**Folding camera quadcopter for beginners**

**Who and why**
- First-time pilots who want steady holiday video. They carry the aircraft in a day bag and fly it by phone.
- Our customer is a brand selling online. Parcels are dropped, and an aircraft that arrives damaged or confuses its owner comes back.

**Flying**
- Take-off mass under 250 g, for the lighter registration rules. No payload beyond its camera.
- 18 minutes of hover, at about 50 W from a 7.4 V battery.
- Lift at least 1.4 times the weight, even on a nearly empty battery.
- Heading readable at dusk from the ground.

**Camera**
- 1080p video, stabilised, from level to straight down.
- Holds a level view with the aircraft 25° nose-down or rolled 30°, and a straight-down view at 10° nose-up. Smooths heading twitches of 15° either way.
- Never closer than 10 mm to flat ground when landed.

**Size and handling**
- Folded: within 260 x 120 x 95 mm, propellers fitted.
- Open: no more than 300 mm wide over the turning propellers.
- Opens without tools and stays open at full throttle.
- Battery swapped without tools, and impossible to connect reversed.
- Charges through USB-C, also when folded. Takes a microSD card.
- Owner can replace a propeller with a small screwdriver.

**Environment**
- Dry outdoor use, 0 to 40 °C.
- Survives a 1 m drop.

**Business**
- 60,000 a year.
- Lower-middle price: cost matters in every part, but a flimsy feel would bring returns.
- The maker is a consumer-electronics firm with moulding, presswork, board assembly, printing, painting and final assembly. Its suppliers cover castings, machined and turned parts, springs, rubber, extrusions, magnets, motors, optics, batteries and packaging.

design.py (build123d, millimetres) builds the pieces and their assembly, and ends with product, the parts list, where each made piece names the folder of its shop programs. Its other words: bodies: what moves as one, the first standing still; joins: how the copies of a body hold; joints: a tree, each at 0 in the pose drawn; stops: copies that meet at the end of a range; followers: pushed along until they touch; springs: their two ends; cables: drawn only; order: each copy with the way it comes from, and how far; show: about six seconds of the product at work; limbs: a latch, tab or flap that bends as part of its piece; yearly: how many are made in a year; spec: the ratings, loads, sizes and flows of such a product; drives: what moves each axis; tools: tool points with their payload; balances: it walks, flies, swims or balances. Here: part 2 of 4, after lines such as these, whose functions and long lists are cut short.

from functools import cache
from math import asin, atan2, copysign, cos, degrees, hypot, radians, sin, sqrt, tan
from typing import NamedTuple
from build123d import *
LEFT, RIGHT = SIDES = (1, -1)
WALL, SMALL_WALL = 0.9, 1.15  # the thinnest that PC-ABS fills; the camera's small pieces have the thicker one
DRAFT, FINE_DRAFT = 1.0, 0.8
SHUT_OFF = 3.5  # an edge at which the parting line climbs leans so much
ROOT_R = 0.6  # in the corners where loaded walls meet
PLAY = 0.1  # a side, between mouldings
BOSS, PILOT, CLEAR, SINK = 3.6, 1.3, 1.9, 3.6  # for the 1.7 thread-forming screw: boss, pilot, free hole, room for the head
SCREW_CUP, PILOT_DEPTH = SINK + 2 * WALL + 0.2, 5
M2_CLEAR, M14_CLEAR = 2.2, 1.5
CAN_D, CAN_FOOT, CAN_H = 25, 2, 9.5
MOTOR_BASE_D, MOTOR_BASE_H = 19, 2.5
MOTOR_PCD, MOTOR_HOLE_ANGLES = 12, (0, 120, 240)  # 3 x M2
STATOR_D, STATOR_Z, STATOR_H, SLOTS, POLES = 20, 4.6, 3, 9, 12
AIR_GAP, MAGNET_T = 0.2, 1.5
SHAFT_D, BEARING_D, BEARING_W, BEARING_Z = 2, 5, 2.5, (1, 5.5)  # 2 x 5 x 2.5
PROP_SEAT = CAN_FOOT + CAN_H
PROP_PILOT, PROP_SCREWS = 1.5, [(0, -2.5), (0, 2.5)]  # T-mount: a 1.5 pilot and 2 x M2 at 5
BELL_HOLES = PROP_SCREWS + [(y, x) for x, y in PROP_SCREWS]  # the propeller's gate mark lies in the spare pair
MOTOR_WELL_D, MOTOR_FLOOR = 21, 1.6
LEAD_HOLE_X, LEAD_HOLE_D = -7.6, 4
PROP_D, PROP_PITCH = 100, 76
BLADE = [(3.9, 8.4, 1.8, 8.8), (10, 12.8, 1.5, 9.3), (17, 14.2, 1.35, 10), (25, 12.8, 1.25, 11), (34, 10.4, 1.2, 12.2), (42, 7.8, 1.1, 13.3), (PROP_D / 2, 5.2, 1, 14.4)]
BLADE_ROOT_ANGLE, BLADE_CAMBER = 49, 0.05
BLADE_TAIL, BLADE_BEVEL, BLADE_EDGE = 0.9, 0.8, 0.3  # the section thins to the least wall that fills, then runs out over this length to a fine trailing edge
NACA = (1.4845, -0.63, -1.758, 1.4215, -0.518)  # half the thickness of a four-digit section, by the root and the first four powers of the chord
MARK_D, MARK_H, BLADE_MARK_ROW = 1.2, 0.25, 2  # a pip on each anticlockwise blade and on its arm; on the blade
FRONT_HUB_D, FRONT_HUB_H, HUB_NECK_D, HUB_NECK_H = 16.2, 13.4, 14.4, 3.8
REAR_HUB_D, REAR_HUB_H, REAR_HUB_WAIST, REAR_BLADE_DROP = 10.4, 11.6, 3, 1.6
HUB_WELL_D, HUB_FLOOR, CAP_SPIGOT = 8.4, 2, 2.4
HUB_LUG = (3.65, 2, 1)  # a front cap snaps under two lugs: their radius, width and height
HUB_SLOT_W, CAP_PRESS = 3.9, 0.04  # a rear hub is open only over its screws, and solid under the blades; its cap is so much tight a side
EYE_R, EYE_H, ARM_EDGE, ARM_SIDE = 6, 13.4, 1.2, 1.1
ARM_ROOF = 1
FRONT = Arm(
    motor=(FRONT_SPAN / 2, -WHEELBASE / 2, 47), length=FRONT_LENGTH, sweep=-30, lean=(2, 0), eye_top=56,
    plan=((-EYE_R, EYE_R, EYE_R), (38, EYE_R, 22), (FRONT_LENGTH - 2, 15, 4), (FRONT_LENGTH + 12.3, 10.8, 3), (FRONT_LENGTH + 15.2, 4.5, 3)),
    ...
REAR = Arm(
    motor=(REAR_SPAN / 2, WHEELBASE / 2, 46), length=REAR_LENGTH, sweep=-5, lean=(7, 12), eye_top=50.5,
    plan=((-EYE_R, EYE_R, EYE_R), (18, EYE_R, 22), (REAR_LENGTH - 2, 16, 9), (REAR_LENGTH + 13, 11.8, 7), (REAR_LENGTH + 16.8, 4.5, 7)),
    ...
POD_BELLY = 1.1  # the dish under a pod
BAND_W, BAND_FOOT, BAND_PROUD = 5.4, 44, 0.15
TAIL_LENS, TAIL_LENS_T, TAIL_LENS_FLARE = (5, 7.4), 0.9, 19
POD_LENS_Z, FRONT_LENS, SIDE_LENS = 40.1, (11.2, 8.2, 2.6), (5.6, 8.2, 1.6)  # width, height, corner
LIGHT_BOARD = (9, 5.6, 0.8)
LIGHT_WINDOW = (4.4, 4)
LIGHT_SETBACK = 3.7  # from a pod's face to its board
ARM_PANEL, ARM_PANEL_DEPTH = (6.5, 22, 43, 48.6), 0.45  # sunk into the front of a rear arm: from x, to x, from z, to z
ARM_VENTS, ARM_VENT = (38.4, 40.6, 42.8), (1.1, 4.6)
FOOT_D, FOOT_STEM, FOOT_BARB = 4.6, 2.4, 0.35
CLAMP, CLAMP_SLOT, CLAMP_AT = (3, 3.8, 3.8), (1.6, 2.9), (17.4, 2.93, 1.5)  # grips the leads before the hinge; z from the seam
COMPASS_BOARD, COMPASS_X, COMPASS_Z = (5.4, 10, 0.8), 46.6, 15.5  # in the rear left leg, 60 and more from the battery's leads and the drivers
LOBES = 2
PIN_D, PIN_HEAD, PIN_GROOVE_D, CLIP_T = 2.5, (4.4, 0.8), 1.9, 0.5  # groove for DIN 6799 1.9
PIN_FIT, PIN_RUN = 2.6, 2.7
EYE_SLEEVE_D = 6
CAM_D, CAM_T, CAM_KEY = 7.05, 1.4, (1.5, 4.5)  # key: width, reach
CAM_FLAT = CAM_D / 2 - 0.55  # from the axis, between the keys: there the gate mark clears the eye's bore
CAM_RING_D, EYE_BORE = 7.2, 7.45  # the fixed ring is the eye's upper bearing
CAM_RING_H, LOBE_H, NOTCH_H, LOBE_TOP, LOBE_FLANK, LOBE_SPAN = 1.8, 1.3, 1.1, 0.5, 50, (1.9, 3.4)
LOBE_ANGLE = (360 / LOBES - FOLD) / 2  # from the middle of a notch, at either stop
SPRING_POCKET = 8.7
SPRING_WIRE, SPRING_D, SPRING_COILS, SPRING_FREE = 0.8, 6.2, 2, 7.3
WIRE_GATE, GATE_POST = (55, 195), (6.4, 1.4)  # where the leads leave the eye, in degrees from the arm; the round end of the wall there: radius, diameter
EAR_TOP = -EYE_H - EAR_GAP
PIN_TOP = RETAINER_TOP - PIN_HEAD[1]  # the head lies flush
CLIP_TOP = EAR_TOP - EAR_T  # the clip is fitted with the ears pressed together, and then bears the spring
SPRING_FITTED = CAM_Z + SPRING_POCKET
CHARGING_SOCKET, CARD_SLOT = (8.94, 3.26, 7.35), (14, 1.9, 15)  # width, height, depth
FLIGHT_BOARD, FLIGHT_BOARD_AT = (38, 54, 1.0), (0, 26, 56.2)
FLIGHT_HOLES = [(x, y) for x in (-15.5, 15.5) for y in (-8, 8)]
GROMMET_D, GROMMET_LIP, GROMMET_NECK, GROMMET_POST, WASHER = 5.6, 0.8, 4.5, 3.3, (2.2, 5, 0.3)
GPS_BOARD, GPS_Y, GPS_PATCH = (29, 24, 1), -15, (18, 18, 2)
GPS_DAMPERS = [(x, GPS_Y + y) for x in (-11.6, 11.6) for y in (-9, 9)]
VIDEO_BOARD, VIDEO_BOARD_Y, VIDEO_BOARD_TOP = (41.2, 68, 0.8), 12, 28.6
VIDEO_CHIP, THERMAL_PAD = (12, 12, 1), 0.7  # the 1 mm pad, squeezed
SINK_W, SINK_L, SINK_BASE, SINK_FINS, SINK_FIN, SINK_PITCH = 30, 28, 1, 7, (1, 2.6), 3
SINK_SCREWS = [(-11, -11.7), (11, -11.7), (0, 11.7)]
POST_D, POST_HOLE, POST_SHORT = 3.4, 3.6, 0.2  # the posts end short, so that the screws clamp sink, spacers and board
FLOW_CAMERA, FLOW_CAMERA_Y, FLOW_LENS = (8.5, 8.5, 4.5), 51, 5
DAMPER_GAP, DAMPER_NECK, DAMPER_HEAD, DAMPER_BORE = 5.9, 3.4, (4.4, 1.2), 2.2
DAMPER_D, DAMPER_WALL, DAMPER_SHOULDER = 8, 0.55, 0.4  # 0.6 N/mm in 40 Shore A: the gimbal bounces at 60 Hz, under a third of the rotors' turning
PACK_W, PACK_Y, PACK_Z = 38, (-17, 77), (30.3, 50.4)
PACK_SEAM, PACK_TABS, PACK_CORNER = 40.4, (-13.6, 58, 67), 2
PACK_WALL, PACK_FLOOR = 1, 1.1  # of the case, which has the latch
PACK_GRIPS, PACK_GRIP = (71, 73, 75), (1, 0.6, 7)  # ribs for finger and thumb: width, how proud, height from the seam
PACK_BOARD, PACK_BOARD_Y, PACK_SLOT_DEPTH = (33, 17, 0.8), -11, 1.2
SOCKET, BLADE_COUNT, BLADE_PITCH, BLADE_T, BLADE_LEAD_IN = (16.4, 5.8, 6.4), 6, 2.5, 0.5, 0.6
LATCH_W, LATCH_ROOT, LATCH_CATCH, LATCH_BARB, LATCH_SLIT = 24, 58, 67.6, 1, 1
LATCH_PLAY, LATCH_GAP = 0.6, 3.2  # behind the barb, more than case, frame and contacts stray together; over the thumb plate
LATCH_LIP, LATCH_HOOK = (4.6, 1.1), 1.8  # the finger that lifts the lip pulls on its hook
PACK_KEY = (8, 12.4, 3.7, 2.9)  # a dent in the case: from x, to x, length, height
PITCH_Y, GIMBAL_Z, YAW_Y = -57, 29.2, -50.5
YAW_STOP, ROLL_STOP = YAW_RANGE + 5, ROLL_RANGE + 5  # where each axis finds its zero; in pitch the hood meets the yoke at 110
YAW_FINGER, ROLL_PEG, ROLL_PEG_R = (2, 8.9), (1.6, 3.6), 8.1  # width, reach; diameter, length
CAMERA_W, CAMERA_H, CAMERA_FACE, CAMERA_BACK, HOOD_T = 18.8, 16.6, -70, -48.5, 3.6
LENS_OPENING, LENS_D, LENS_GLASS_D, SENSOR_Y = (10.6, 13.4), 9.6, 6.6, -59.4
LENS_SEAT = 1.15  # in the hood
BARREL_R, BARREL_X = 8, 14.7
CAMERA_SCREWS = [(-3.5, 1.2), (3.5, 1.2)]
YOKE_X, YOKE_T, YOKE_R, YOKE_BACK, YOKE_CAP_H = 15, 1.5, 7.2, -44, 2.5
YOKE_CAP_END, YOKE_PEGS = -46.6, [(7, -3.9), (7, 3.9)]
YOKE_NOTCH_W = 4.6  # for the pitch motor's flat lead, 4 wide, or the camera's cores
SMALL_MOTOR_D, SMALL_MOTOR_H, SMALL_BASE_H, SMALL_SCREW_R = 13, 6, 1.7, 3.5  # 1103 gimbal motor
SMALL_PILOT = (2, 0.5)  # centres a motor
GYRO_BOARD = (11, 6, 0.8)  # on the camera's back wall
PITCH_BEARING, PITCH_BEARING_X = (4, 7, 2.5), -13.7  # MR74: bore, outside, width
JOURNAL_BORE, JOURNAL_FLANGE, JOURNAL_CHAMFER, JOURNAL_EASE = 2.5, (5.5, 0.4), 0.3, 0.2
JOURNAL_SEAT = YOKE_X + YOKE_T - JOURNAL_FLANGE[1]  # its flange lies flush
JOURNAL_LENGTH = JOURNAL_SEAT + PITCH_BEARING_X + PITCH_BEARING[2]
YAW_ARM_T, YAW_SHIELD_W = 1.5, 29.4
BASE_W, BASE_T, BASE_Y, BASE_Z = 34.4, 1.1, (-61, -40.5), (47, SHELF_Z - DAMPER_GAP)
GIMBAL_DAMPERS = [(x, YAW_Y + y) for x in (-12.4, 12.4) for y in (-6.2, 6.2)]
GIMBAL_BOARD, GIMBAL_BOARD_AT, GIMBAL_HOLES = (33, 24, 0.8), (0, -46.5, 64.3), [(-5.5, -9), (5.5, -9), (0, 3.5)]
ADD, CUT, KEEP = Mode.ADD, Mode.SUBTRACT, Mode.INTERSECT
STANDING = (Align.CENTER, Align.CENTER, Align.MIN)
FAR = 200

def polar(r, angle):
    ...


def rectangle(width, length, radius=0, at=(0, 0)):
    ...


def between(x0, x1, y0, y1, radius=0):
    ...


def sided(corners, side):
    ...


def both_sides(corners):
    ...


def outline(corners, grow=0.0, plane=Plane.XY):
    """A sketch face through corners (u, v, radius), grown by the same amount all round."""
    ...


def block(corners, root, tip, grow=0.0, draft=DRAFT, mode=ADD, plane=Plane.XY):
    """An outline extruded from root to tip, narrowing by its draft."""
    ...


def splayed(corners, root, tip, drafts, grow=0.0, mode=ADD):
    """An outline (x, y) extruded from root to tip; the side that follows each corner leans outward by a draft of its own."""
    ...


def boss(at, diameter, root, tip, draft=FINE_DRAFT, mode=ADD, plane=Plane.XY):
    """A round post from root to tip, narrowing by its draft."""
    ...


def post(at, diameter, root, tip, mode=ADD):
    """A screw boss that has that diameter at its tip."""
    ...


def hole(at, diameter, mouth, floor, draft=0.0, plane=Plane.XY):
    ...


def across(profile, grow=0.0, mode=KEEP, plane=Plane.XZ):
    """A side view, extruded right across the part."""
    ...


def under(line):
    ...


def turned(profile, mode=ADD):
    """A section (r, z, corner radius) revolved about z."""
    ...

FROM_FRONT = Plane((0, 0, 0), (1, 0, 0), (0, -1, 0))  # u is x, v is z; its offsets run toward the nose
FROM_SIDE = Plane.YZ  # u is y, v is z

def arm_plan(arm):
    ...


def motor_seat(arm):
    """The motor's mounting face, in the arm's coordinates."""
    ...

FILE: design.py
def pod_face(end):
    """The front or the end face of a front pod, at its lens: z points out."""
    a, b = ((x, -y) for x, y, _ in FRONT.plan[2:4])
    if end:
        a, b = ((FRONT.plan[4][0], y * FRONT.plan[4][1]) for y in (-1, 1))
    along = (Vector(b) - Vector(a)).normalized()
    out = Vector(along.Y, -along.X)
    return Plane((Vector(a) + Vector(b)) / 2 + out * (FRONT.seam[0][1] - POD_LENS_Z) * tan(radians(DRAFT)) + Vector(0, 0, POD_LENS_Z), along, out)


def hand_of(arm, side):
    """1 where the rotor turns anticlockwise from above."""
    return -side if arm is FRONT else side


def top_face(arm, x):
    """The arm's top there."""
    line = outline(under(arm.top), plane=Plane.XZ).outer_wire()
    z0, z1 = (max(p.Z for edge in line.edges() for p in edge.find_intersection_points(Axis((x + dx, 0, 0), (0, 0, 1)))) for dx in (-2, 2))
    return Plane((x, 0, (z0 + z1) / 2), (4, 0, z1 - z0), (z0 - z1, 0, 4))


def light_face(arm):
    return top_face(arm, arm.light)


def arm_handed(part, side):
    return part if side == LEFT else mirror(part, Plane.XZ)


def cam_angle(arm):
    """Where the cam's keys lie in the eye."""
    return LOBE_ANGLE - arm.sweep


@cache
def arm_skin(arm, inset=0.0):
    """The outer body of an arm, run on below its seam, or the room inside a wall of that thickness."""
    foot = 30 - inset
    with BuildPart() as skin:
        block(arm_plan(arm), foot, 60, (arm.seam[0][1] - foot) * tan(radians(DRAFT)) - inset * ARM_SIDE / WALL)
        across(under(arm.top), -inset)
        if inset < ARM_EDGE - 0.3:
            roof = [f for f in skin.faces() if f.normal_at().Z > 0.5]
            fillet([e for f in roof for e in f.edges() if sum(any(e.is_same(k) for k in g.edges()) for g in roof) == 1], ARM_EDGE - max(inset, 0))
    return skin.part


def seat_cone(arm, top, grow=0.0, mode=ADD):
    """The well that the motor's base stands in."""
    boss((0, 0), MOTOR_WELL_D + 2 * grow, top, -grow, hypot(*arm.lean) + 3, mode, motor_seat(arm))


def wire_gate(reach):
    return [(0, 0, 0), *[(*polar(reach, WIRE_GATE[0] + k * (WIRE_GATE[1] - WIRE_GATE[0]) / 2), 0) for k in range(3)]]


def band_room(grow=0.0):
    """The recess of the light band, round the top and both sides of a front arm."""
    with BuildPart() as room:
        block(rectangle(BAND_W, 4 * EYE_R, 0, (FRONT.light, 0)), BAND_FOOT - grow, 60, grow, -0.6)
        add(arm_skin(FRONT, WALL + grow), mode=CUT)
    return room.part


def arm_panel(grow=0.0, depth=ARM_PANEL_DEPTH):
    """The room of the sunk panel in the front wall of a rear arm."""
    with BuildPart() as room:
        block(between(*ARM_PANEL, 1.2), 2 * EYE_R, EYE_R - 2, grow + EYE_R * tan(radians(3)), 3, plane=FROM_FRONT)
        block(arm_plan(REAR), 30, 60, (REAR.seam[0][1] - 30) * tan(radians(DRAFT)) - depth, mode=CUT)
    return room.part


def make_arm(arm, side):
    seat, light = motor_seat(arm), light_face(arm)
    eye_seam, pocket_floor = arm.seam[0][1], arm.eye_top - SPRING_POCKET
    with BuildPart() as shell:
        add(arm_skin(arm))
        with BuildPart() as collar:  # rises to the can
            boss((0, 0), CAN_D + 7.2, -6.4, CAN_FOOT - 0.5, 26, plane=seat)
            block(arm_plan(arm), 40, 60, -0.45, 1.5, KEEP)
        with BuildPart(mode=CUT) as room:
            add(arm_skin(arm, WALL))
            across(under(arm.top), -ARM_ROOF)
            boss((0, 0), MOTOR_WELL_D + 6, 5, -MOTOR_FLOOR, 20, CUT, seat)
            boss((0, 0), MOTOR_WELL_D + 0.6, -MOTOR_FLOOR - 4, -MOTOR_FLOOR, 17, ADD, seat)  # the room follows the leaning floor
            boss((0, 0), 2 * EYE_R, arm.eye_top, pocket_floor - WALL, mode=CUT)
            block(between(-0.6, 7.8, -EYE_R - 1, -3.5), arm.eye_top, eye_seam - 1, draft=FINE_DRAFT, mode=CUT)  # backs the face that meets the stop
            block(between(0, 5.4, 2.4, EYE_R + 1), arm.eye_top, pocket_floor - WALL + 0.1, draft=FINE_DRAFT, mode=CUT)  # fills the notch between the eye and the other wall
            block(between(-0.6, 0.8, -EYE_R, 0), pocket_floor, eye_seam - 1, draft=FINE_DRAFT, mode=CUT)
            block(rectangle(LIGHT_BOARD[0] + 0.4, 4 * EYE_R), 0, -2 * WALL, draft=20, mode=CUT, plane=light)
            if arm is FRONT:
                for face in SIDES:  # the walls are thicker behind the band
                    block(rectangle(BAND_W + 2 * WALL + 0.6, 5, 0, (arm.light, face * (EYE_R + 0.05))), arm.eye_top, 40, draft=FINE_DRAFT, mode=CUT)
                lens = pod_face(False)
                stand = Plane((lens.origin.X, lens.origin.Y, 0), lens.x_dir, (0, 0, 1))
                block(between(-2, 2, LIGHT_SETBACK + LIGHT_BOARD[2], LIGHT_SETBACK + LIGHT_BOARD[2] + 1.2), arm.motor[2], POD_LENS_Z - 2.6, 0.1, FINE_DRAFT, CUT, stand)
            else:
                with BuildPart(mode=CUT):  # the wall is thicker behind the panel
                    block(between(ARM_PANEL[0] - WALL, ARM_PANEL[1] + WALL, -2 * EYE_R, 0), arm.eye_top, ARM_PANEL[2] - WALL, draft=FINE_DRAFT)
                    block(arm_plan(arm), 30, 60, (eye_seam - 30) * tan(radians(DRAFT)) - ARM_PANEL_DEPTH - WALL - 0.05, mode=CUT)
            for x, y, z in arm.screws:
                post((x, y), BOSS, arm.eye_top, z + 1.6, CUT)
        across(under(arm.seam), mode=CUT)
        boss((0, 0), EYE_SLEEVE_D, pocket_floor, arm.eye_top + EAR_TOP)  # stands on the lower ear, so that the spring's force passes the cover by
        seat_cone(arm, 4, mode=CUT)
        hole((0, 0), EYE_BORE, arm.eye_top, pocket_floor, FINE_DRAFT)
        block(rectangle(2 * CAM_KEY[1] + 0.5, CAM_KEY[0] + 0.3), arm.eye_top, pocket_floor + 3.4, draft=FINE_DRAFT, mode=CUT, plane=Plane.XY.rotated((0, 0, cam_angle(arm))))
        with BuildPart(mode=CUT) as gate:
            block(wire_gate(2 * EYE_R), eye_seam - 1, pocket_floor - WALL - 0.05, draft=0)
            hole((0, 0), EYE_SLEEVE_D + 2, 30, 60)
        boss(polar(GATE_POST[0], WIRE_GATE[0]), GATE_POST[1], pocket_floor - WALL / 2, eye_seam)
        if hand_of(arm, side) == 1:
            boss((0, 0), MARK_D + 0.4, -0.2, MARK_H, 30, plane=top_face(arm, arm.mark))
        hole((0, 0), PIN_RUN, arm.eye_top + EAR_TOP, arm.eye_top)
        for x, y, z in arm.screws:
            hole((x, y), PILOT, z + 1.6, z + 5.9)
        for at, d in [(polar(MOTOR_PCD / 2, a), M2_CLEAR + 0.035 * hypot(*arm.lean)) for a in MOTOR_HOLE_ANGLES] + [((0, 0), 4.4), ((LEAD_HOLE_X, 0), LEAD_HOLE_D)]:
            p = seat.from_local_coords((*at, -MOTOR_FLOOR / 2))
            hole((p.X, p.Y), d, p.Z + 1.6, p.Z - 1.6)
        block(rectangle(*LIGHT_WINDOW, 0.6, (light.from_local_coords((0, 0, -WALL)).X, 0)), light.origin.Z + 2, light.origin.Z - 3.5, draft=0, mode=CUT)
        if arm is FRONT:
            add(band_room(), mode=CUT)
            for end, (width, height, corner) in enumerate((FRONT_LENS, SIDE_LENS)):
                block(rectangle(width, height, corner), 2, -ARM_SIDE - 0.4, 0.06, 0, CUT, pod_face(end))
            extrude(outline(rectangle(*FRONT_LENS), 0.06, pod_face(False).offset(-ARM_SIDE - 0.1)), 3, dir=(0, -1, 0), mode=CUT)  # the slide's way out
            for x in ARM_VENTS:
                block(rectangle(*ARM_VENT, 0.5, (x, 0)), 55, 47, draft=0, mode=CUT)
        else:
            block(rectangle(*TAIL_LENS, 1.2), 1, -TAIL_LENS_T, 0.05 + tan(radians(TAIL_LENS_FLARE)), TAIL_LENS_FLARE, CUT, light)
            add(arm_panel(), mode=CUT)
    return arm_handed(shell.part, side)


def leg(arm, inset=0.0, mode=ADD):
    """Flares into the arm at its top, and is chamfered at its tip."""
    rows = [(z + inset * (k == len(arm.leg) - 1), *rest) for k, (z, *rest) in enumerate(arm.leg)]
    sections = [outline(between(x0 + inset * (0.8 if z > 35 else 0.2), x1, -width / 2, width / 2, r), -inset * 1.1, Plane.XY.offset(z)) for z, x0, x1, width, r in rows]
    with BuildPart() as body:
        loft(sections[:4])
        loft(sections[3:], ruled=True)
    return add(body.part, mode=mode)


def foot_x(arm):
    return (arm.leg[-1][1] + arm.leg[-1][2]) / 2


def pod_dish(arm, inset=0.0, mode=ADD):
    """The shallow belly of a pod, outboard of the leg."""
    z = arm.seam[-1][1]
    side = [*([] if arm is FRONT else [(arm.length - 7, 10, 4)]), *arm.plan[2:]]
    block([(x, -y, r) for x, y, r in side] + side[::-1], z - WALL + 0.3 + inset, z - WALL - POD_BELLY + inset, -0.7 - inset * 0.9, 50, mode)


def make_arm_cover(arm, side):
    """Closes the arm from below, and carries the leg."""
    with BuildPart() as cover:
        block(arm_plan(arm), 30, 50, draft=0)
        across(under(arm.seam), -WALL, CUT)
        pod_dish(arm)
        if arm is FRONT:  # the rear dish runs into the leg's root
            fillet(cover.edges(Select.NEW), 2 * ROOT_R)
        leg(arm)
        fillet([edge for edge in cover.edges(Select.NEW) if edge.center().Z < arm.leg[0][0]], ROOT_R)
        across(under(arm.seam))
        with BuildPart(mode=CUT) as hollow:
            pod_dish(arm, WALL)
            fillet(hollow.edges().group_by(Axis.Z)[0], WALL / 2)
            for x, y, z in arm.screws:
                boss((x, y), SCREW_CUP, z - 2.6, z + 1.6, mode=CUT)
        leg(arm, WALL, CUT)
        fillet(cover.edges(Select.NEW), 2 * ROOT_R)  # the leg's mouth follows its root
        with BuildPart() as lips:  # stand inside the arm's walls
            for face in SIDES:
                block(between(10, 18, face * (EYE_R - ARM_SIDE - PLAY), face * (EYE_R - ARM_SIDE - PLAY - WALL)), 30, 50, draft=0)
            across(under(arm.seam), 1.2)
            across(under(arm.seam), -WALL / 2, CUT)
        for x, y, z in arm.screws:
            with BuildPart() as cup:
                boss((x, y), SCREW_CUP, z - 2.6, z + 1.6)
                across(under(arm.seam), -WALL / 2, CUT)
            if x < arm.length - SCREW_CUP:  # the outermost cups stand against the pod's wall
                fillet(cover.edges(Select.NEW), WALL / 2)
            hole((x, y), SINK, z - 3.5, z + 0.6)
            hole((x, y), CLEAR, z, z + 2)
        hole((0, 0), EYE_SLEEVE_D + 2 * PLAY, 30, 50)
        block(between(-EYE_R, 9, -EYE_R - 1, 0.3 - EYE_R), 30, 50, draft=0, mode=CUT)  # the arm meets the stop, not its cover
        hole((foot_x(arm), 0), FOOT_STEM, 0, 4)
    return arm_handed(cover.part, side)


def make_foot():
    tip, r = FRONT.leg[-1][0], FOOT_STEM / 2
    barb = [(r, tip + WALL + PLAY, 0), (r + FOOT_BARB, tip + WALL + PLAY, 0), (r + FOOT_BARB, tip + 1.5, 0), (r - 0.3, tip + 2.8, 0)]
    with BuildPart() as foot:
        turned([(0, 0, 0), (FOOT_D / 2 - 0.8, 0, 1.2), (FOOT_D / 2, tip - 0.3, 0), (FOOT_D / 2, tip, 0), (FOOT_STEM / 2, tip, 0), *barb, (0, tip + 2.8, 0)])
    return foot.part


def make_cable_clamp():
    """A rubber channel that the leads are pushed into."""
    with BuildPart() as clamp:
        with BuildSketch(FROM_SIDE):
            with Locations((0, CLAMP[2] / 2)):
                RectangleRounded(*CLAMP[1:], 0.3)
            with Locations((0, CLAMP[2])):
                RectangleRounded(CLAMP_SLOT[0], 2 * CLAMP_SLOT[1], 0.4, mode=CUT)
        extrude(amount=CLAMP[0] / 2, both=True)
    return clamp.part


def make_pod_lens(size):
    """A pillow that fills its window from inside; z = 0 is the pod's face."""
    width, height, corner = size
    with BuildPart() as lens:
        block(rectangle(width, height, corner), -ARM_SIDE - 0.1, 0.3, draft=1)
        fillet(lens.edges().group_by(Axis.Z)[-1], 0.5)
        block(rectangle(width - 2.2, height + 1.4, 0.6), -ARM_SIDE - 0.09, -ARM_SIDE - WALL, draft=0)
        block(rectangle(width - 4.2, height - 3, 0.6), -ARM_SIDE - WALL, -WALL, draft=5, mode=CUT)
    return lens.part


def band_slice(mode=KEEP):
    block(rectangle(BAND_W - 0.1, 4 * EYE_R, 0, (FRONT.light, 0)), BAND_FOOT + 0.05, 60, draft=-0.6, mode=mode)


def make_band_lens():
    with BuildPart() as lens:
        add(arm_skin(FRONT, -BAND_PROUD))
        band_slice()
        add(arm_skin(FRONT, WALL - 0.03), mode=CUT)
    return lens.part


def make_tail_lens():
    with BuildPart() as lens:
        block(rectangle(*TAIL_LENS, 1.2), 0, -TAIL_LENS_T, draft=TAIL_LENS_FLARE)
        block(rectangle(*TAIL_LENS, 1.2), 0, 0.3, draft=20)
    return lens.part


def make_detent_cam():
    """Slides in the eye on two keys; the spring presses its two lobes into the fixed ring."""
    with BuildPart() as cam:
        Cylinder(CAM_D / 2, CAM_T, align=STANDING)
        Box(2 * CAM_KEY[1], CAM_KEY[0], CAM_T, align=STANDING)
        root = LOBE_TOP / 2 + LOBE_H / tan(radians(LOBE_FLANK))
        with BuildPart() as lobes:
            for k in range(LOBES):
                ray = Plane((0, 0, CAM_T), (*polar(1, 360 * k / LOBES + 90), 0), (*polar(1, 360 * k / LOBES), 0))
                block(both_sides([(root, 0, 0), (LOBE_TOP / 2, LOBE_H, 0)]), *LOBE_SPAN, draft=0, plane=ray)
            Cylinder(CAM_D / 2, 4 * CAM_T, mode=KEEP)
        block(between(-CAM_D, CAM_D, CAM_FLAT, CAM_D), -1, CAM_T + 1, draft=0, mode=CUT)
        hole((0, 0), PIN_RUN, -1, 4)
        hole((0, 0), PIN_RUN + 0.6, 0, 0.35, 45)
    return cam.part


def make_detent_spring():
    with BuildPart() as spring:
        Cylinder(SPRING_D / 2, SPRING_FITTED, align=STANDING)
        Cylinder(SPRING_D / 2 - SPRING_WIRE, SPRING_FITTED, align=STANDING, mode=CUT)
    return spring.part


PIN_LENGTH = PIN_TOP - CLIP_TOP + CLIP_T + 1.1
PIN_GROOVE = (CLIP_TOP - PIN_TOP - CLIP_T - 0.05, CLIP_TOP - PIN_TOP)


def pin_section(grooved=True):
    r, (head, high) = PIN_D / 2, PIN_HEAD
    groove = [(r, PIN_GROOVE[0], 0), (PIN_GROOVE_D / 2, PIN_GROOVE[0], 0), (PIN_GROOVE_D / 2, PIN_GROOVE[1], 0), (r, PIN_GROOVE[1], 0)]
    return [(0, -PIN_LENGTH, 0), (r - 0.3, -PIN_LENGTH, 0), (r, 0.3 - PIN_LENGTH, 0), *groove * grooved, (r, 0, 0), (head / 2, 0, 0), (head / 2, high - 0.3, 0), (head / 2 - 0.3, high, 0), (0, high, 0)]


def make_hinge_pin():
    """With its clip it takes the spring's force off the two ears."""
    with BuildPart() as pin:
        turned(pin_section())
    return pin.part


# Propellers; z = 0 is the motor's seat. A hand of 1 turns anticlockwise from above; diagonal rotors share a hand, so that it can yaw


def blade_line(row, hand, drop, u):
    """A point of the blade's mean line: u runs from -0.5 at the trailing edge to 0.5 at the leading edge."""
    r, chord, _, height = row
    angle = min(atan2(PROP_PITCH, radians(360) * r), radians(BLADE_ROOT_ANGLE))
    return Vector(r, hand * u * chord * cos(angle), height - drop + u * chord * sin(angle) + BLADE_CAMBER * chord * (1 - 4 * u * u)), cos(angle)

def blade(hand, drop):
    """Cambered aerofoil sections, lofted from the root to the tip."""
    sections, steps = [], 8
    for row in BLADE:
        body, points = 1 - BLADE_BEVEL / row[1], []
        for k in range(-steps, steps + 1):
            back = 1 - cos(radians(90 * k / steps))  # from the nose, as a share of the length to the bevel
            middle, flat = blade_line(row, hand, drop, 0.5 - back * body)
            shape = sum(factor * power for factor, power in zip(NACA, (sqrt(back), back, back ** 2, back ** 3, back ** 4)))
            half = shape * (row[2] - 0.33 * BLADE_TAIL) + back * BLADE_TAIL / 2
            points.append(middle + Vector(0, 0, copysign(half / flat, k)))
        tail, flat = blade_line(row, hand, drop, -0.5)
        faces = [Edge.make_spline(half, parameters=list(range(steps + 1))) for half in (points[:steps + 1], points[steps:])]
        edge = Wire.make_polygon([points[-1], *[tail + Vector(0, 0, way * BLADE_EDGE / 2 / flat) for way in SIDES], points[0]], close=False)
        sections.append(Wire([*faces, *edge.edges()]))
    return Solid.make_loft(sections)


def hub_slot():
    return rectangle(HUB_SLOT_W, HUB_WELL_D, HUB_SLOT_W / 2 - 0.1)


def lug_windows(high, mode=CUT):
    """Under each lug, where the mould forms its catch; they widen toward the seat."""
    reach, width, thick = HUB_LUG
    with BuildPart() as windows:
        for side in SIDES:
            block(sided(between(reach - 0.05, HUB_WELL_D, -width / 2 - 0.1, width / 2 + 0.1), side), high - thick, -0.1, draft=-SHUT_OFF)
        boss((0, 0), HUB_WELL_D - 0.3, high - thick, -0.1, -0.55, KEEP)
    add(windows.part, mode=mode)


def make_propeller(front, hand):
    high = FRONT_HUB_H if front else REAR_HUB_H
    with BuildPart() as prop:
        if front:
            r, neck = FRONT_HUB_D / 2, HUB_NECK_D / 2
            turned([(0, 0, 0), (neck - 0.1, 0, 0), (neck, 1.8, 0), (neck + 0.3, 2.2, 0), (neck + 0.35, HUB_NECK_H - 0.5, 0), (r, HUB_NECK_H, 0), (r - 0.11, high, 1), (0, high, 0)])
        else:
            r = REAR_HUB_D / 2
            turned([(0, 0, 0), (r - 0.1, 0, 0), (r, REAR_HUB_WAIST, 0), (r - 0.15, high, 0), (0, high, 0)])
        drop = 0 if front else REAR_BLADE_DROP
        with PolarLocations(0, 2):
            add(blade(hand, drop))
        if hand == 1:
            row = BLADE[BLADE_MARK_ROW]
            middle, flat = blade_line(row, hand, drop, 0)
            for side in SIDES:
                post((side * middle.X, 0), MARK_D, middle.Z, middle.Z + (row[2] / 2 + 2 * MARK_H) / flat)
        if front:  # cored from below
            turned([(HUB_WELL_D / 2 + 0.75, -1, 0), (neck - 0.9, -1, 0), (neck - 1.15, high - 1.6, 0), (HUB_WELL_D / 2 + 1, high - 1.6, 0)], CUT)
            hole((0, 0), HUB_WELL_D, high + 2, high - CAP_SPIGOT - 0.2)
            hole((0, 0), HUB_WELL_D, high - CAP_SPIGOT - 0.2, HUB_FLOOR, FINE_DRAFT)
            for side in SIDES:
                splayed(sided(between(HUB_LUG[0], HUB_WELL_D / 2 + 0.3, -HUB_LUG[1] / 2, HUB_LUG[1] / 2), side), high, HUB_FLOOR - 0.1, (SHUT_OFF, 0, SHUT_OFF, 0))
            lug_windows(high)
        else:
            block(hub_slot(), high + 2, high - CAP_SPIGOT - 0.2, draft=0, mode=CUT)
            block(hub_slot(), high - CAP_SPIGOT - 0.2, HUB_FLOOR, draft=FINE_DRAFT, mode=CUT)
        hole((0, 0), PROP_PILOT + PLAY, -1, 3)
        for at in PROP_SCREWS:
            hole(at, M2_CLEAR - 0.1, -1, 3)
    return prop.part


def make_hub_cap(front):
    """Hides the propeller's screws: flat in front, a dome behind. z = 0 is the top of the hub."""
    neck, barb, catch, dome = HUB_LUG[0] - 0.05, HUB_WELL_D / 2 - 0.15, -HUB_LUG[2] - PLAY, REAR_HUB_D / 2 - 0.15
    spigot = [(neck - WALL, -CAP_SPIGOT, 0), (neck - 0.1, -CAP_SPIGOT, 0), (barb, catch - 0.4, 0), (barb, catch, 0), (neck, catch, 0), (neck, 0, 0)]
    with BuildPart() as cap:
        if front:
            turned([*spigot, (FRONT_HUB_D / 2 - 1.4, 0, 0), (FRONT_HUB_D / 2 - 1.5, WALL, 0.7), (0, WALL, 0), (0, 0, 0), (neck - WALL - 0.05, 0, 0)])
        else:
            turned([(0, 0, 0), (dome, 0, 0), (dome - 0.05, 5, 4.6), (0, 5, 0)])
            block(hub_slot(), 0.1, -CAP_SPIGOT, CAP_PRESS, 0)
            chamfer(cap.edges().group_by(Axis.Z)[0], 0.3)
            block(hub_slot(), -CAP_SPIGOT, 3, -1, mode=CUT)
    return cap.part


# Gimbal. The camera's shells and the yoke have their origin where the pitch and roll axes cross

HOOD_BACK = CAMERA_FACE + HOOD_T - PITCH_Y
YAW_ARM_Y = YOKE_BACK + SMALL_MOTOR_H
YAW_ARM_TOP = BASE_Z[1] - BASE_T - SMALL_MOTOR_H
SMALL_SCREWS = [(-SMALL_SCREW_R, 0), (SMALL_SCREW_R, 0)]
CAMERA_BOSS, CAMERA_PILOT, CAMERA_SINK, CAMERA_SEAT = 2.9, 1.1, 2.9, 1.4  # for the 1.4 thread-forming screw


def camera_body(inset=0.0, mode=ADD):
    """The upper half of the camera's box and of the barrel across it."""
    back, top, lean = CAMERA_BACK - PITCH_Y, CAMERA_H / 2, tan(radians(DRAFT))
    flank = tan(radians(SHUT_OFF)) if inset else lean  # the room's sides run out at the open front
    with BuildPart() as body:
        block(both_sides([(CAMERA_W / 2 + 4 * flank, -4, 0), (CAMERA_W / 2 - top * flank, top, 1.2)]), -14, 4 - HOOD_BACK, -inset, 0, plane=FROM_FRONT)
        across([(HOOD_BACK - 3 * inset - 4 * lean, -4, 0), (back + 4 * lean, -4, 0), (back - top * lean, top + 0.3, 5), (HOOD_BACK - 3 * inset + top * lean, top + 0.3, 0)], -inset, plane=FROM_SIDE)
        boss((0, 0), 2 * (BARREL_R - inset), -BARREL_X - 1, BARREL_X + 1, 0, plane=FROM_SIDE)
        block(between(inset - BARREL_X, BARREL_X + 2 * inset, -30, 30), -inset, 20, mode=KEEP)
    return add(body.part, mode=mode)


def make_camera_shell(upper):
    """The two halves close round the pitch motor's bell at +x, which is bonded in the lower one, and round the bearing at -x."""
    bore, outside, width = PITCH_BEARING
    bell_end = YOKE_X - SMALL_MOTOR_H
    with BuildPart() as shell:
        camera_body()
        with BuildPart(mode=CUT) as room:
            camera_body(SMALL_WALL)
            block(between(bell_end - SMALL_WALL - 0.2, bell_end + 3, -12, 12), 10, -2, mode=CUT)
            block(between(PITCH_BEARING_X - 1, PITCH_BEARING_X + width + SMALL_WALL + 0.2, -12, 12), 10, -2, mode=CUT)
            for side in SIDES:  # cored beside the bearing
                block(between(PITCH_BEARING_X + 0.2, PITCH_BEARING_X + width, side * 4.6, side * 6.4, 0.5), -1, 2.4)
            for at in CAMERA_SCREWS:
                boss(at, CAMERA_SINK + 2 * SMALL_WALL + 0.2 if upper else CAMERA_BOSS + 0.6, CAMERA_H / 2, -2, mode=CUT)
        hole((0, 0), SMALL_MOTOR_D, bell_end, BARREL_X, plane=FROM_SIDE)
        hole((0, 0), SMALL_MOTOR_D - 2, bell_end - 2, BARREL_X, plane=FROM_SIDE)
        hole((0, 0), outside, PITCH_BEARING_X, PITCH_BEARING_X + width, plane=FROM_SIDE)
        hole((0, 0), outside - 1, -BARREL_X - 1, PITCH_BEARING_X + width + 2, plane=FROM_SIDE)
        for at in CAMERA_SCREWS:
            if upper:
                hole(at, CAMERA_SINK + 0.15, CAMERA_H / 2, CAMERA_SEAT, FINE_DRAFT)
            hole(at, M14_CLEAR + 0.1 if upper else CAMERA_PILOT, -1, 5.2)
    return shell.part if upper else mirror(shell.part, Plane.XY)


def make_camera_hood():
    """The camera's face; z = 0 is its joint with the shells, and z points forward."""
    with BuildPart() as hood:
        block(rectangle(CAMERA_W, CAMERA_H, 1.3), 0, HOOD_T)
        fillet(hood.edges().group_by(Axis.Z)[-1], 0.5)
        block(rectangle(CAMERA_W - 3.6, CAMERA_H - 2 * SMALL_WALL - 0.1, 0.6), 0.1, -1.2, draft=0)
        block(rectangle(CAMERA_W - 3.6 - 2 * SMALL_WALL, CAMERA_H - 4 * SMALL_WALL, 0.3), -1.2, LENS_SEAT, draft=0, mode=CUT)
        block(rectangle(*LENS_OPENING, LENS_OPENING[0] / 2 - 0.2), HOOD_T, LENS_SEAT + SMALL_WALL, draft=4, mode=CUT)
        hole((0, 0), LENS_D + 0.1, -1, HOOD_T)
    return hood.part


def yoke_side():
    return [(-YOKE_R, -YOKE_R, YOKE_R), (YOKE_CAP_END - PITCH_Y, -YOKE_R, 3), (YOKE_CAP_END - PITCH_Y, YOKE_R, 3), (-YOKE_R, YOKE_R, YOKE_R)]


def yoke_holes(side):
    """For the cap's pegs, and for the motor's flat lead and screws or for the journal."""
    motor = [*[((0, v), 2) for v in (-1.4, 0, 1.4)], *[(at, M14_CLEAR) for at in SMALL_SCREWS]]
    return [*[(at, 1.6) for at in YOKE_PEGS], *(motor if side == LEFT else [((0, 0), PITCH_BEARING[0] + PLAY)])]


def make_yoke():
    back, x = YOKE_BACK - PITCH_Y, YOKE_X
    with BuildPart() as yoke:
        plan = both_sides([(x, back - YOKE_T, 1), (x, -YOKE_R - 1, 0), (x + YOKE_T, -YOKE_R - 1, 0), (x + YOKE_T, back, 2.5)])
        for way in SIDES:
            block(plan, 0, way * (YOKE_R + 0.5), draft=0.5)
        across([(-YOKE_R, -YOKE_R, YOKE_R), (20, -YOKE_R, 0), (20, YOKE_R, 0), (-YOKE_R, YOKE_R, YOKE_R)], plane=FROM_SIDE)
        for u, v in SMALL_SCREWS:
            hole((u, v), M14_CLEAR, -back + 3, -back - 1, plane=FROM_FRONT)
        for side in SIDES:
            for at, d in yoke_holes(side):
                hole(at, d, side * (x - 0.4), side * (x + 3), plane=FROM_SIDE)
            boss((side * ROLL_PEG_R, 0), ROLL_PEG[0], 0.5 - back, -back - ROLL_PEG[1], plane=FROM_FRONT)
        hole((0, 0), JOURNAL_FLANGE[0] + PLAY, -JOURNAL_SEAT, -x - 3, plane=FROM_SIDE)
        boss((0, 0), SMALL_PILOT[0], 0.5 - back, -back - SMALL_PILOT[1], 3, plane=FROM_FRONT)
    return yoke.part


def yoke_notch(mode=CUT):
    """Where the leads leave a cap, at its back."""
    block(rectangle(4, YOKE_NOTCH_W, 0, (YOKE_CAP_END - PITCH_Y, 0)), -1, YOKE_CAP_H - SMALL_WALL - 0.1, draft=0, mode=mode)


def make_yoke_cap():
    """The round side housing; z = 0 is the yoke's outer face, and x points to the tail."""
    with BuildPart() as cap:
        block(yoke_side(), 0, YOKE_CAP_H, draft=3)
        chamfer(cap.edges().group_by(Axis.Z)[-1], 0.7)
        block(yoke_side(), 0, YOKE_CAP_H - SMALL_WALL, -SMALL_WALL, 15, CUT)
        for at in YOKE_PEGS:
            boss(at, 1.5, YOKE_CAP_H - 0.5, -1.2, 0)
        yoke_notch()
    return cap.part


def make_pitch_journal():
    """Hollow, for the camera's lead; bonded in the yoke."""
    r, bore, (flange, thick), end = PITCH_BEARING[0] / 2, JOURNAL_BORE / 2, JOURNAL_FLANGE, JOURNAL_LENGTH
    with BuildPart() as journal:
        turned([
            (bore, JOURNAL_EASE - thick, 0), (bore + JOURNAL_EASE, -thick, 0), (flange / 2, -thick, 0), (flange / 2, 0, 0), (r, 0, 0),
            (r, end - JOURNAL_CHAMFER, 0), (r - JOURNAL_CHAMFER, end, 0), (bore + JOURNAL_EASE, end, 0), (bore, end - JOURNAL_EASE, 0),
        ])
    return journal.part


def make_yaw_arm():
    """Cranked from the yaw motor down to the roll motor; its origin is on the yaw axis, at the motor's face."""
    back, drop, r, lean = YAW_ARM_Y - YAW_Y, GIMBAL_Z - YAW_ARM_TOP, SMALL_MOTOR_D / 2 + 0.5, tan(radians(DRAFT))
    with BuildPart() as arm:
        block(both_sides([(r - 0.3, -r, r - 0.4), (r, back + YAW_ARM_T, 0)]), 0, -3, draft=0)
        block(between(-YAW_FINGER[0] / 2, YAW_FINGER[0] / 2, -YAW_FINGER[1], 1 - r), 0, -3, draft=0)  # meets the ribs in the base
        across([(-10, 1, 0), (-10, 10 * lean - YAW_ARM_T, 0), (20, -20 * lean - YAW_ARM_T, 0), (20, 1, 0)], plane=FROM_SIDE)
        shield = both_sides([(r, -0.2, 0), (r, drop + 11.2, 1), (YAW_SHIELD_W / 2, drop + 10.4, 1.5), (YAW_SHIELD_W / 2 - 0.2, drop + 3, 2), (r - 2, drop - r, 5)])
        block(shield, -back, -back - YAW_ARM_T, draft=0, plane=FROM_FRONT)
        with BuildPart() as gussets:
            for side in SIDES:
                block(between(side * (r - 1.7), side * (r - 0.3), -8, -1), -back - 0.5, 5 - back, plane=FROM_FRONT)
            across([(back - 5, 0, 0), (back + 1, 0, 0), (back + 1, -7.8, 0), (back - 5, -1.4, 0)], plane=FROM_SIDE)
        lug = polar(ROLL_PEG_R, ROLL_STOP + 2 * degrees(asin(ROLL_PEG[0] / 2 / ROLL_PEG_R)))
        for side in SIDES:  # the yoke's pegs meet these
            boss((side * lug[0], drop + lug[1]), ROLL_PEG[0], -back - 0.5, ROLL_PEG[1] - back, plane=FROM_FRONT)
        boss((0, 0), SMALL_PILOT[0], -0.5, SMALL_PILOT[1], 3)
        boss((0, drop), SMALL_PILOT[0], -back - 0.5, SMALL_PILOT[1] - back, 3, plane=FROM_FRONT)
        for u, v in SMALL_SCREWS:
            hole((u, v), M14_CLEAR, 1, -3)
            hole((u, drop), M14_CLEAR, 1 - back, -back - 3, plane=FROM_FRONT)
    return arm.part


def base_plan(run_on=0):
    return both_sides([(BASE_W / 2, BASE_Y[0] - YAW_Y, 1.5), (BASE_W / 2, BASE_Y[1] - YAW_Y + run_on, 0)])


def base_back():
    """The open back of the base leans."""
    deep = BASE_Z[0] - BASE_Z[1]
    block(rectangle(2 * BASE_W, 2 * BASE_W, 0, (0, BASE_Y[1] - YAW_Y - BASE_W)), deep, 0, draft=SHUT_OFF, mode=KEEP)


def make_gimbal_base():
    """The damped plate, with a skirt round the yaw motor; its origin is on the yaw axis, at its top."""
    deep = BASE_Z[0] - BASE_Z[1]
    with BuildPart() as base:
        block(base_plan(), deep, 0, draft=1.5)
        base_back()
        chamfer(base.edges().group_by(Axis.Z)[0], 0.3)
        block(base_plan(5), deep, -BASE_T, -SMALL_WALL, 1.5, CUT)
        stop = YAW_FINGER[0] / 2 * cos(radians(YAW_STOP)) + YAW_FINGER[1] * sin(radians(YAW_STOP))
        for side in SIDES:
            block(between(side * stop, side * (stop + 1), BASE_Y[0] - YAW_Y + 0.6, -SMALL_MOTOR_D / 2 - 0.2), deep, -BASE_T / 2, draft=-0.6)
        boss((0, 0), SMALL_PILOT[0], -BASE_T / 2, -BASE_T - SMALL_PILOT[1], 3)
        for x, y in GIMBAL_DAMPERS:
            hole((x, y - YAW_Y), DAMPER_NECK, 1, -2)
        for at in SMALL_SCREWS:
            hole(at, M14_CLEAR, 1, -2)
    return base.part


def damper_ball(inset=0.0, mode=ADD):
    """The ball between the shoulders, or the room in it."""
    foot, z = (DAMPER_BORE / 2, DAMPER_SHOULDER + DAMPER_WALL / 2) if inset else (DAMPER_HEAD[0] / 2 + 0.1, DAMPER_SHOULDER)
    with BuildSketch(Plane.XZ, mode=Mode.PRIVATE) as section:
        with BuildLine():
            ThreePointArc((foot, z), (DAMPER_D / 2 - inset, DAMPER_GAP / 2), (foot, DAMPER_GAP - z))
            Polyline((foot, DAMPER_GAP - z), (0, DAMPER_GAP - z), (0, z), (foot, z))
        make_face()
    revolve(section.sketch, Axis.Z, mode=mode)


def make_damper():
    """A hollow rubber ball whose two heads are pulled through their plates; z = 0 is the top of the lower plate."""
    neck, (head, high) = DAMPER_NECK / 2, DAMPER_HEAD
    end = [(0, -WALL - high, 0), (neck - 0.1, -WALL - high, 0), (head / 2, -WALL - 0.4, 0), (head / 2, -WALL, 0), (neck, -WALL, 0), (neck, 0, 0), (head / 2 + 0.1, 0, 0)]
    with BuildPart() as damper:
        turned([*end, *[(x, DAMPER_GAP - z, c) for x, z, c in end[::-1]]])
        damper_ball()
        damper_ball(DAMPER_WALL, CUT)
        hole((0, 0), DAMPER_BORE, -WALL - high, DAMPER_GAP + WALL + high)
    return damper.part


def make_board_spacer():
    """Between the heat sink and the video board, round a post."""
    high = VIDEO_CHIP[2] + THERMAL_PAD
    with BuildPart() as spacer:
        boss((0, 0), POST_D + 2, 0, high)
        hole((0, 0), POST_D + PLAY, 0, high)
    return spacer.part


def make_board_grommet():
    """Sits in a hole of the flight board, whose underside is z = 0."""
    bore, neck, r, top = GROMMET_POST / 2, GROMMET_NECK / 2, GROMMET_D / 2, FLIGHT_BOARD[2]
    with BuildPart() as grommet:
        turned([(bore, -GROMMET_LIP, 0), (r, -GROMMET_LIP, 0.3), (r, 0, 0), (neck, 0, 0), (neck, top, 0), (r, top, 0), (r, top + GROMMET_LIP, 0.3), (bore, top + GROMMET_LIP, 0)])
    return grommet.part


# Battery, heat sink and bare boards

PACK_BOARD_Z = sum(PACK_Z) / 2


def pack_half(z, inset=0.0, mode=ADD):
    """One half of the pack's outer body, from its seam to the face at z, or the room in it."""
    way = copysign(1, z - PACK_SEAM)
    with BuildPart() as half:
        block(between(-PACK_W / 2, PACK_W / 2, PACK_Y[0] + inset / 3, PACK_Y[1] - inset / 3, PACK_CORNER), PACK_SEAM - way * inset, z - way * inset, -inset)  # the ends are thicker
        fillet(half.edges().group_by(Axis.Z)[0 if way < 0 else -1], 1.6 - inset)
    return add(half.part, mode=mode)


def socket_window(z, mode=CUT):
    """In the half whose face is at z; it widens toward the seam."""
    way = copysign(1, z - PACK_SEAM)
    window = between(-SOCKET[0] / 2 - 0.05, SOCKET[0] / 2 + 0.05, PACK_Y[0] - 1, PACK_Y[0] + 2)
    block(window, PACK_BOARD_Z + way * (SOCKET[2] / 2 + 0.05), PACK_SEAM - way, draft=-SHUT_OFF, mode=mode)


def pack_ribs(z):
    """In the half whose face is at z: the slots that take the plugging force off the cells' tabs, and the grips at the tail."""
    way, (width, proud, high) = copysign(1, z - PACK_SEAM), PACK_GRIP
    front, back = PACK_BOARD_Y - PLAY, PACK_BOARD_Y + PACK_BOARD[2] + PLAY
    for side in SIDES:
        for y0, y1 in ((front - (1 if way > 0 else 1.8), front), (back, back + 1)):
            block(between(side * (PACK_BOARD[0] / 2 - PACK_SLOT_DEPTH), side * (PACK_W / 2 - 0.7), y0, y1), z - way * 0.7, PACK_SEAM, 0.05, 0.6)
        for y in PACK_GRIPS:
            block(rectangle(2 * proud, width, 0.3, (side * PACK_W / 2, y)), PACK_SEAM, PACK_SEAM + way * high, draft=0.6)


def latch_room(grow=0.0, mode=CUT):
    """The slits beside the latch and the gap over its thumb plate, which widen toward the seam."""
    for side in SIDES:
        block(between(side * LATCH_W / 2, side * (LATCH_W / 2 + LATCH_SLIT), LATCH_ROOT, PACK_Y[1] + 1), PACK_Z[0], PACK_SEAM + 1, grow, -SHUT_OFF, mode)
    block(between(-LATCH_W / 2 - 0.5, LATCH_W / 2 + 0.5, PACK_Y[1] - 3, PACK_Y[1] + LATCH_LIP[0] + 1), PACK_SEAM - LATCH_GAP, PACK_SEAM + 1, draft=-SHUT_OFF, mode=mode)


def make_battery_case():
    floor = PACK_Z[0]
    with BuildPart() as case:
        pack_half(floor)
        with BuildPart(mode=CUT):
            pack_half(floor, PACK_WALL)
            block(rectangle(FAR, FAR), floor, floor + PACK_FLOOR, draft=0, mode=CUT)
        socket_window(floor)
        x0, x1, long, high = PACK_KEY  # upside down, the pack stops on the frame's lug before its contacts meet
        block(between(x0 - WALL, x1 + WALL, PACK_Y[0] + 0.6, PACK_Y[0] + long + WALL), floor + 0.8, floor + high + WALL, draft=0)
        block(between(x0, x1, PACK_Y[0] - 1, PACK_Y[0] + long), floor - 1, floor + high, draft=0, mode=CUT)
        for side in SIDES:
            for y in PACK_TABS:  # locate the lid
                block(rectangle(2.2, 2.4, 0, (side * (PACK_W / 2 - 1.5), y)), floor + 0.5, PACK_SEAM, draft=FINE_DRAFT)
                block(rectangle(1.2, 2, 0, (side * (PACK_W / 2 - WALL - 0.7), y)), PACK_SEAM - 0.5, PACK_SEAM + 1.2)
        pack_ribs(floor)
        # The latch is a tongue of the floor, with a barb below and a thumb plate at the tail
        latch_room()
        barb = [(LATCH_CATCH - 3.2, floor + 0.1, 0), (LATCH_CATCH - 0.6, floor - LATCH_BARB, 0), (LATCH_CATCH, floor - LATCH_BARB, 0), (LATCH_CATCH, floor + 0.1, 0)]
        block(barb, 1 - LATCH_W / 2, LATCH_W / 2 - 1, draft=0, plane=FROM_SIDE)
        top, end = PACK_SEAM - LATCH_GAP, PACK_Y[1] + LATCH_LIP[0]
        for start, deep in ((PACK_Y[1] - 0.7, LATCH_LIP[1]), (end - LATCH_LIP[1], LATCH_LIP[1] + LATCH_HOOK)):
            block(between(0.5 - LATCH_W / 2, LATCH_W / 2 - 0.5, start, end, 0.4), top, top - deep, draft=0)
    return case.part


def make_battery_lid():
    with BuildPart() as lid:
        pack_half(PACK_Z[1])
        pack_half(PACK_Z[1], WALL, CUT)
        socket_window(PACK_Z[1])
        pack_ribs(PACK_Z[1])
    return lid.part


def sink_section():
    """The extrusion: u along the body, v up from the face that lies on the chip."""
    fin, high = SINK_FIN
    corners = [(-SINK_L / 2, 0, 0), (-SINK_L / 2, -SINK_BASE, 0)]
    for k in range(SINK_FINS):
        u = (k - (SINK_FINS - 1) / 2) * SINK_PITCH
        corners += [(u - fin / 2, -SINK_BASE, 0.4), (u - fin / 2, -SINK_BASE - high, 0.4), (u + fin / 2, -SINK_BASE - high, 0.4), (u + fin / 2, -SINK_BASE, 0.4)]
    return corners + [(SINK_L / 2, -SINK_BASE, 0), (SINK_L / 2, 0, 0)]


def make_heat_sink():
    with BuildPart() as sink:
        extrude(outline(sink_section(), plane=FROM_SIDE), SINK_W / 2, both=True)
        for at in SINK_SCREWS:
            hole(at, CLEAR, 1, -2)
    return sink.part


def make_board(size, holes=(), hole_d=CLEAR, corner=2):
    with BuildPart() as board:
        with BuildSketch():
            RectangleRounded(size[0], size[1], corner)
            if holes:
                with Locations(*holes):
                    Circle(hole_d / 2, mode=CUT)
        extrude(amount=size[2])
    return board.part


VIDEO_HOLES = [(-x, y - VIDEO_BOARD_Y) for x, y in SINK_SCREWS]  # the board hangs face down


def make_flight_board():
    return make_board(FLIGHT_BOARD, FLIGHT_HOLES, GROMMET_NECK)


def make_video_board():
    return make_board(VIDEO_BOARD, VIDEO_HOLES, POST_HOLE)


def make_gimbal_board():
    return make_board(GIMBAL_BOARD, GIMBAL_HOLES)


def make_battery_board():
    return make_board(PACK_BOARD, corner=1)


def make_compass_board():
    return make_board(COMPASS_BOARD, corner=1)


def make_gyro_board():
    return make_board(GYRO_BOARD, corner=1)


def make_light_board():
    return make_board(LIGHT_BOARD, corner=1)


# Bought parts


def make_pan_screw(d, length, head, high, point):
    with BuildPart() as screw:
        turned([(0, -length, 0), (d / 2 - point * 0.5, -length, 0), (d / 2, point - length, 0), (d / 2, 0, 0), (head / 2, 0, 0), (head / 2, high * 0.55, 0), (head * 0.33, high, 0), (0, high, 0)])
        with Locations((0, 0, high)):
            for angle in (0, 90):
                Box(head * 0.5, d * 0.2, high, rotation=(0, 0, angle), mode=CUT)
    return screw.part


def make_tapping_screw(d, length):
    return make_pan_screw(d, length, round(1.9 * d, 1), 0.83 * d, 0.8 * d)


def make_small_screw(d, length, head, high):
    with BuildPart() as screw:
        turned([(0, -length, 0), (d * 0.38, -length, 0), (d / 2, d * 0.12 - length, 0), (d / 2, 0, 0), (head / 2, 0, 0), (head / 2, high, high * 0.35), (0, high, 0)])
        with Locations((0, 0, high)):
            Box(2 * head, d / 4, high, mode=CUT)
    return screw.part


def make_wafer_screw(d, length, head, high):
    with BuildPart() as screw:
        turned([(0, -length, 0), (d * 0.38, -length, 0), (d / 2, d * 0.12 - length, 0), (d / 2, 0, 0), (head / 2, 0, 0), (head / 2, high, high * 0.5), (0, high, 0)])
        with Locations((0, 0, high)):
            for angle in (0, 90):
                Box(d, d * 0.2, 1.6 * high, rotation=(0, 0, angle), mode=CUT)
    return screw.part


def make_clip():
    """DIN 6799 1.9; it opens toward -x."""
    with BuildPart() as clip:
        with BuildSketch():
            Circle(2.25)
            Circle(PIN_GROOVE_D / 2, mode=CUT)
            Polygon((0, -0.7), (0, 0.7), (-2.6, 1.05), (-2.6, -1.05), align=None, mode=CUT)
        extrude(amount=CLIP_T)
    return clip.part


def make_ring(bore, outside, width):
    with BuildPart() as ring:
        Cylinder(outside / 2, width, align=STANDING)
        Cylinder(bore / 2, width, align=STANDING, mode=CUT)
    return ring.part


def make_slab(size):
    with BuildPart() as slab:
        Box(*size, align=STANDING)
    return slab.part


def make_motor_base():
    with BuildPart() as base:
        with BuildSketch():
            Circle(MOTOR_BASE_D / 2)
            with PolarLocations(MOTOR_BASE_D / 2 - 1, 3, 60):
                Circle(4, mode=CUT)  # for air and the leads
            with Locations(*[polar(MOTOR_PCD / 2, a) for a in MOTOR_HOLE_ANGLES]):
                Circle(1, mode=CUT)
        extrude(amount=MOTOR_BASE_H)
        boss((0, 0), BEARING_D + 1.6, 0, BEARING_Z[1] + BEARING_W, 0)
        hole((0, 0), BEARING_D - 1, 0, PROP_SEAT)
        hole((0, 0), BEARING_D, 0, BEARING_Z[0] + BEARING_W)
        hole((0, 0), BEARING_D, BEARING_Z[1], PROP_SEAT)
    return base.part


def make_motor_stator():
    """Nine wound teeth."""
    with BuildPart() as stator:
        with BuildSketch(Plane.XY.offset(STATOR_Z)):
            Circle(STATOR_D / 2)
            Circle(STATOR_D / 2 - 0.8, mode=CUT)
            with PolarLocations(STATOR_D / 2, SLOTS, 180 / SLOTS):
                Rectangle(3, 1.3, mode=CUT)
            Circle(BEARING_D / 2 + 2)
            with PolarLocations(STATOR_D / 4 + 1.4, SLOTS):
                Rectangle(STATOR_D / 2 - 3.8, 1.6)
            Circle(BEARING_D / 2 + 0.8, mode=CUT)
        extrude(amount=STATOR_H)
        for k in range(SLOTS):
            tooth = Plane((0, 0, STATOR_Z + STATOR_H / 2), (*polar(1, 360 * k / SLOTS + 90), 0), (*polar(1, 360 * k / SLOTS), 0))
            block(rectangle(3.2, STATOR_H + 2, 1.2), 4.9, STATOR_D / 2 - 1.2, draft=0, plane=tooth)
    return stator.part


CAN_BORE = STATOR_D + 2 * (AIR_GAP + MAGNET_T)


def make_motor_can():
    r, top = CAN_D / 2, PROP_SEAT
    with BuildPart() as can:
        turned([(CAN_BORE / 2, CAN_FOOT, 0), (r, CAN_FOOT, 0), (r, top, 0.9), (r - 2, top, 0), (r - 2, top - 1.6, 0), (CAN_BORE / 2, top - 1.6, 0)])
    return can.part


def make_motor_magnets():
    with BuildPart() as magnets:
        with BuildSketch(Plane.XY.offset(STATOR_Z - 0.5)):
            Circle(CAN_BORE / 2)
            Circle(STATOR_D / 2 + AIR_GAP, mode=CUT)
            with PolarLocations(STATOR_D / 2, POLES):
                Rectangle(2 * MAGNET_T, 1, mode=CUT)
        extrude(amount=STATOR_H + 1)
    return magnets.part


def make_motor_spider():
    """The bell's black top, with the shaft and its clip."""
    r, top = CAN_D / 2 - 2, PROP_SEAT
    with BuildPart() as spider:
        turned([
            (0, 0.2, 0), (1.7, 0.2, 0), (1.7, BEARING_Z[0] - 0.1, 0), (SHAFT_D / 2, BEARING_Z[0] - 0.1, 0), (SHAFT_D / 2, BEARING_Z[1] + BEARING_W + 0.1, 0), (1.6, BEARING_Z[1] + BEARING_W + 0.1, 0),
            (1.6, top - 2.7, 0), (4, top - 2.7, 0), (4.6, top - 1.6, 0), (r, top - 1.6, 0), (r, top - 0.1, 0), (r - 0.8, top - 0.1, 0), (r - 1.4, top - 0.7, 0),
            (HUB_NECK_D / 2 + 0.3, top - 0.7, 0), (HUB_NECK_D / 2, top, 0), (PROP_PILOT / 2, top, 0), (PROP_PILOT / 2, top + 1.5, 0), (PROP_PILOT / 2 - 0.3, top + 1.8, 0), (0, top + 1.8, 0),
        ])
        with BuildSketch(Plane.XY.offset(top)):
            with PolarLocations(7.2, 4, 45):
                RectangleRounded(3.2, 5.4, 1.2)
        extrude(amount=-3, mode=CUT)
        for at in BELL_HOLES:
            hole(at, 2, top, top - 2.6)
    return spider.part


def make_small_stator():
    """The fixed half of a gimbal motor, with its two bearings and Hall sensors inside; z = 0 is its mounting face."""
    with BuildPart() as stator:
        boss((0, 0), SMALL_MOTOR_D - 0.6, 0, SMALL_BASE_H, 0)
        boss((0, 0), SMALL_MOTOR_D - 2.6, 0, SMALL_MOTOR_H - SMALL_BASE_H - 0.1, 0)
        hole((0, 0), 1.5, 0.6, SMALL_MOTOR_H)
        hole((0, 0), SMALL_PILOT[0], 0, 0.6)
        for at in SMALL_SCREWS:
            hole(at, 1.4, 0, SMALL_BASE_H + 0.5)
    return stator.part


def make_small_bell():
    with BuildPart() as bell:
        r, web = SMALL_MOTOR_D / 2, SMALL_MOTOR_H - SMALL_BASE_H
        turned([(0, 0.7, 0), (0.73, 0.7, 0), (0.73, web, 0), (r - 1.15, web, 0), (r - 1.15, SMALL_BASE_H + 0.2, 0), (r, SMALL_BASE_H + 0.2, 0), (r, SMALL_MOTOR_H - 0.3, 0), (r - 0.3, SMALL_MOTOR_H, 0), (0, SMALL_MOTOR_H, 0)])
        for at in SMALL_SCREWS:
            hole(at, 1.4, SMALL_MOTOR_H, web)
        hole((0, 0), SMALL_PILOT[0], SMALL_MOTOR_H, SMALL_MOTOR_H - 0.6)
    return bell.part


LENS_FRONT = HOOD_T - 0.6


def make_camera_module():
    """Sensor board, holder and lens barrel, in the hood's coordinates."""
    back = CAMERA_FACE + HOOD_T - SENSOR_Y
    with BuildPart() as module:
        block(rectangle(11.6, 11.6, 1), back, back + 0.8, draft=0)
        block(rectangle(10.6, 10.6, 1), back + 0.8, LENS_SEAT, draft=0)
        boss((0, 0), LENS_D, 0, LENS_FRONT, 0)
        fillet(module.edges().group_by(Axis.Z)[-1], 0.4)
        hole((0, 0), LENS_GLASS_D, LENS_FRONT, LENS_FRONT - 1)
    return module.part


def make_camera_glass():
    with BuildPart() as glass:
        r = LENS_GLASS_D / 2
        turned([(0, LENS_FRONT - 1, 0), (r, LENS_FRONT - 1, 0), (r, LENS_FRONT - 0.4, 0), (1.5, LENS_FRONT - 0.8, 0), (0.8, LENS_FRONT - 0.3, 1.2), (0, LENS_FRONT - 0.3, 0)])
    return glass.part


def make_flow_camera():
    with BuildPart() as camera:
        Box(*FLOW_CAMERA, align=STANDING)
        boss((0, 0), FLOW_LENS, 0, -0.6, 0)
    return camera.part


def make_charging_socket():
    """USB-C; z = 0 is its mouth."""
    width, height, deep = CHARGING_SOCKET
    with BuildPart() as socket:
        block(rectangle(width, height, 1.6), -deep, 0, draft=0)
        block(rectangle(width - 0.6, height - 0.7, 1.25), 1, 1 - deep, draft=0, mode=CUT)
        block(rectangle(6.7, 0.7), 0.9 - deep, -0.8, draft=0)  # the tongue with the contacts
    return socket.part


def make_card_slot():
    """For a microSD card; z = 0 is its mouth."""
    width, height, deep = CARD_SLOT
    with BuildPart() as slot:
        block(rectangle(width, height), -deep, 0, draft=0)
        block(rectangle(11.2, 0.9), 1, 1 - deep, draft=0, mode=CUT)
    return slot.part


def make_gps_module():
    with BuildPart() as module:
        add(make_board(GPS_BOARD, [(x, y - GPS_Y) for x, y in GPS_DAMPERS], DAMPER_NECK))
        block(rectangle(12, 16), 0, -2, draft=0)  # the receiver's can
    return module.part
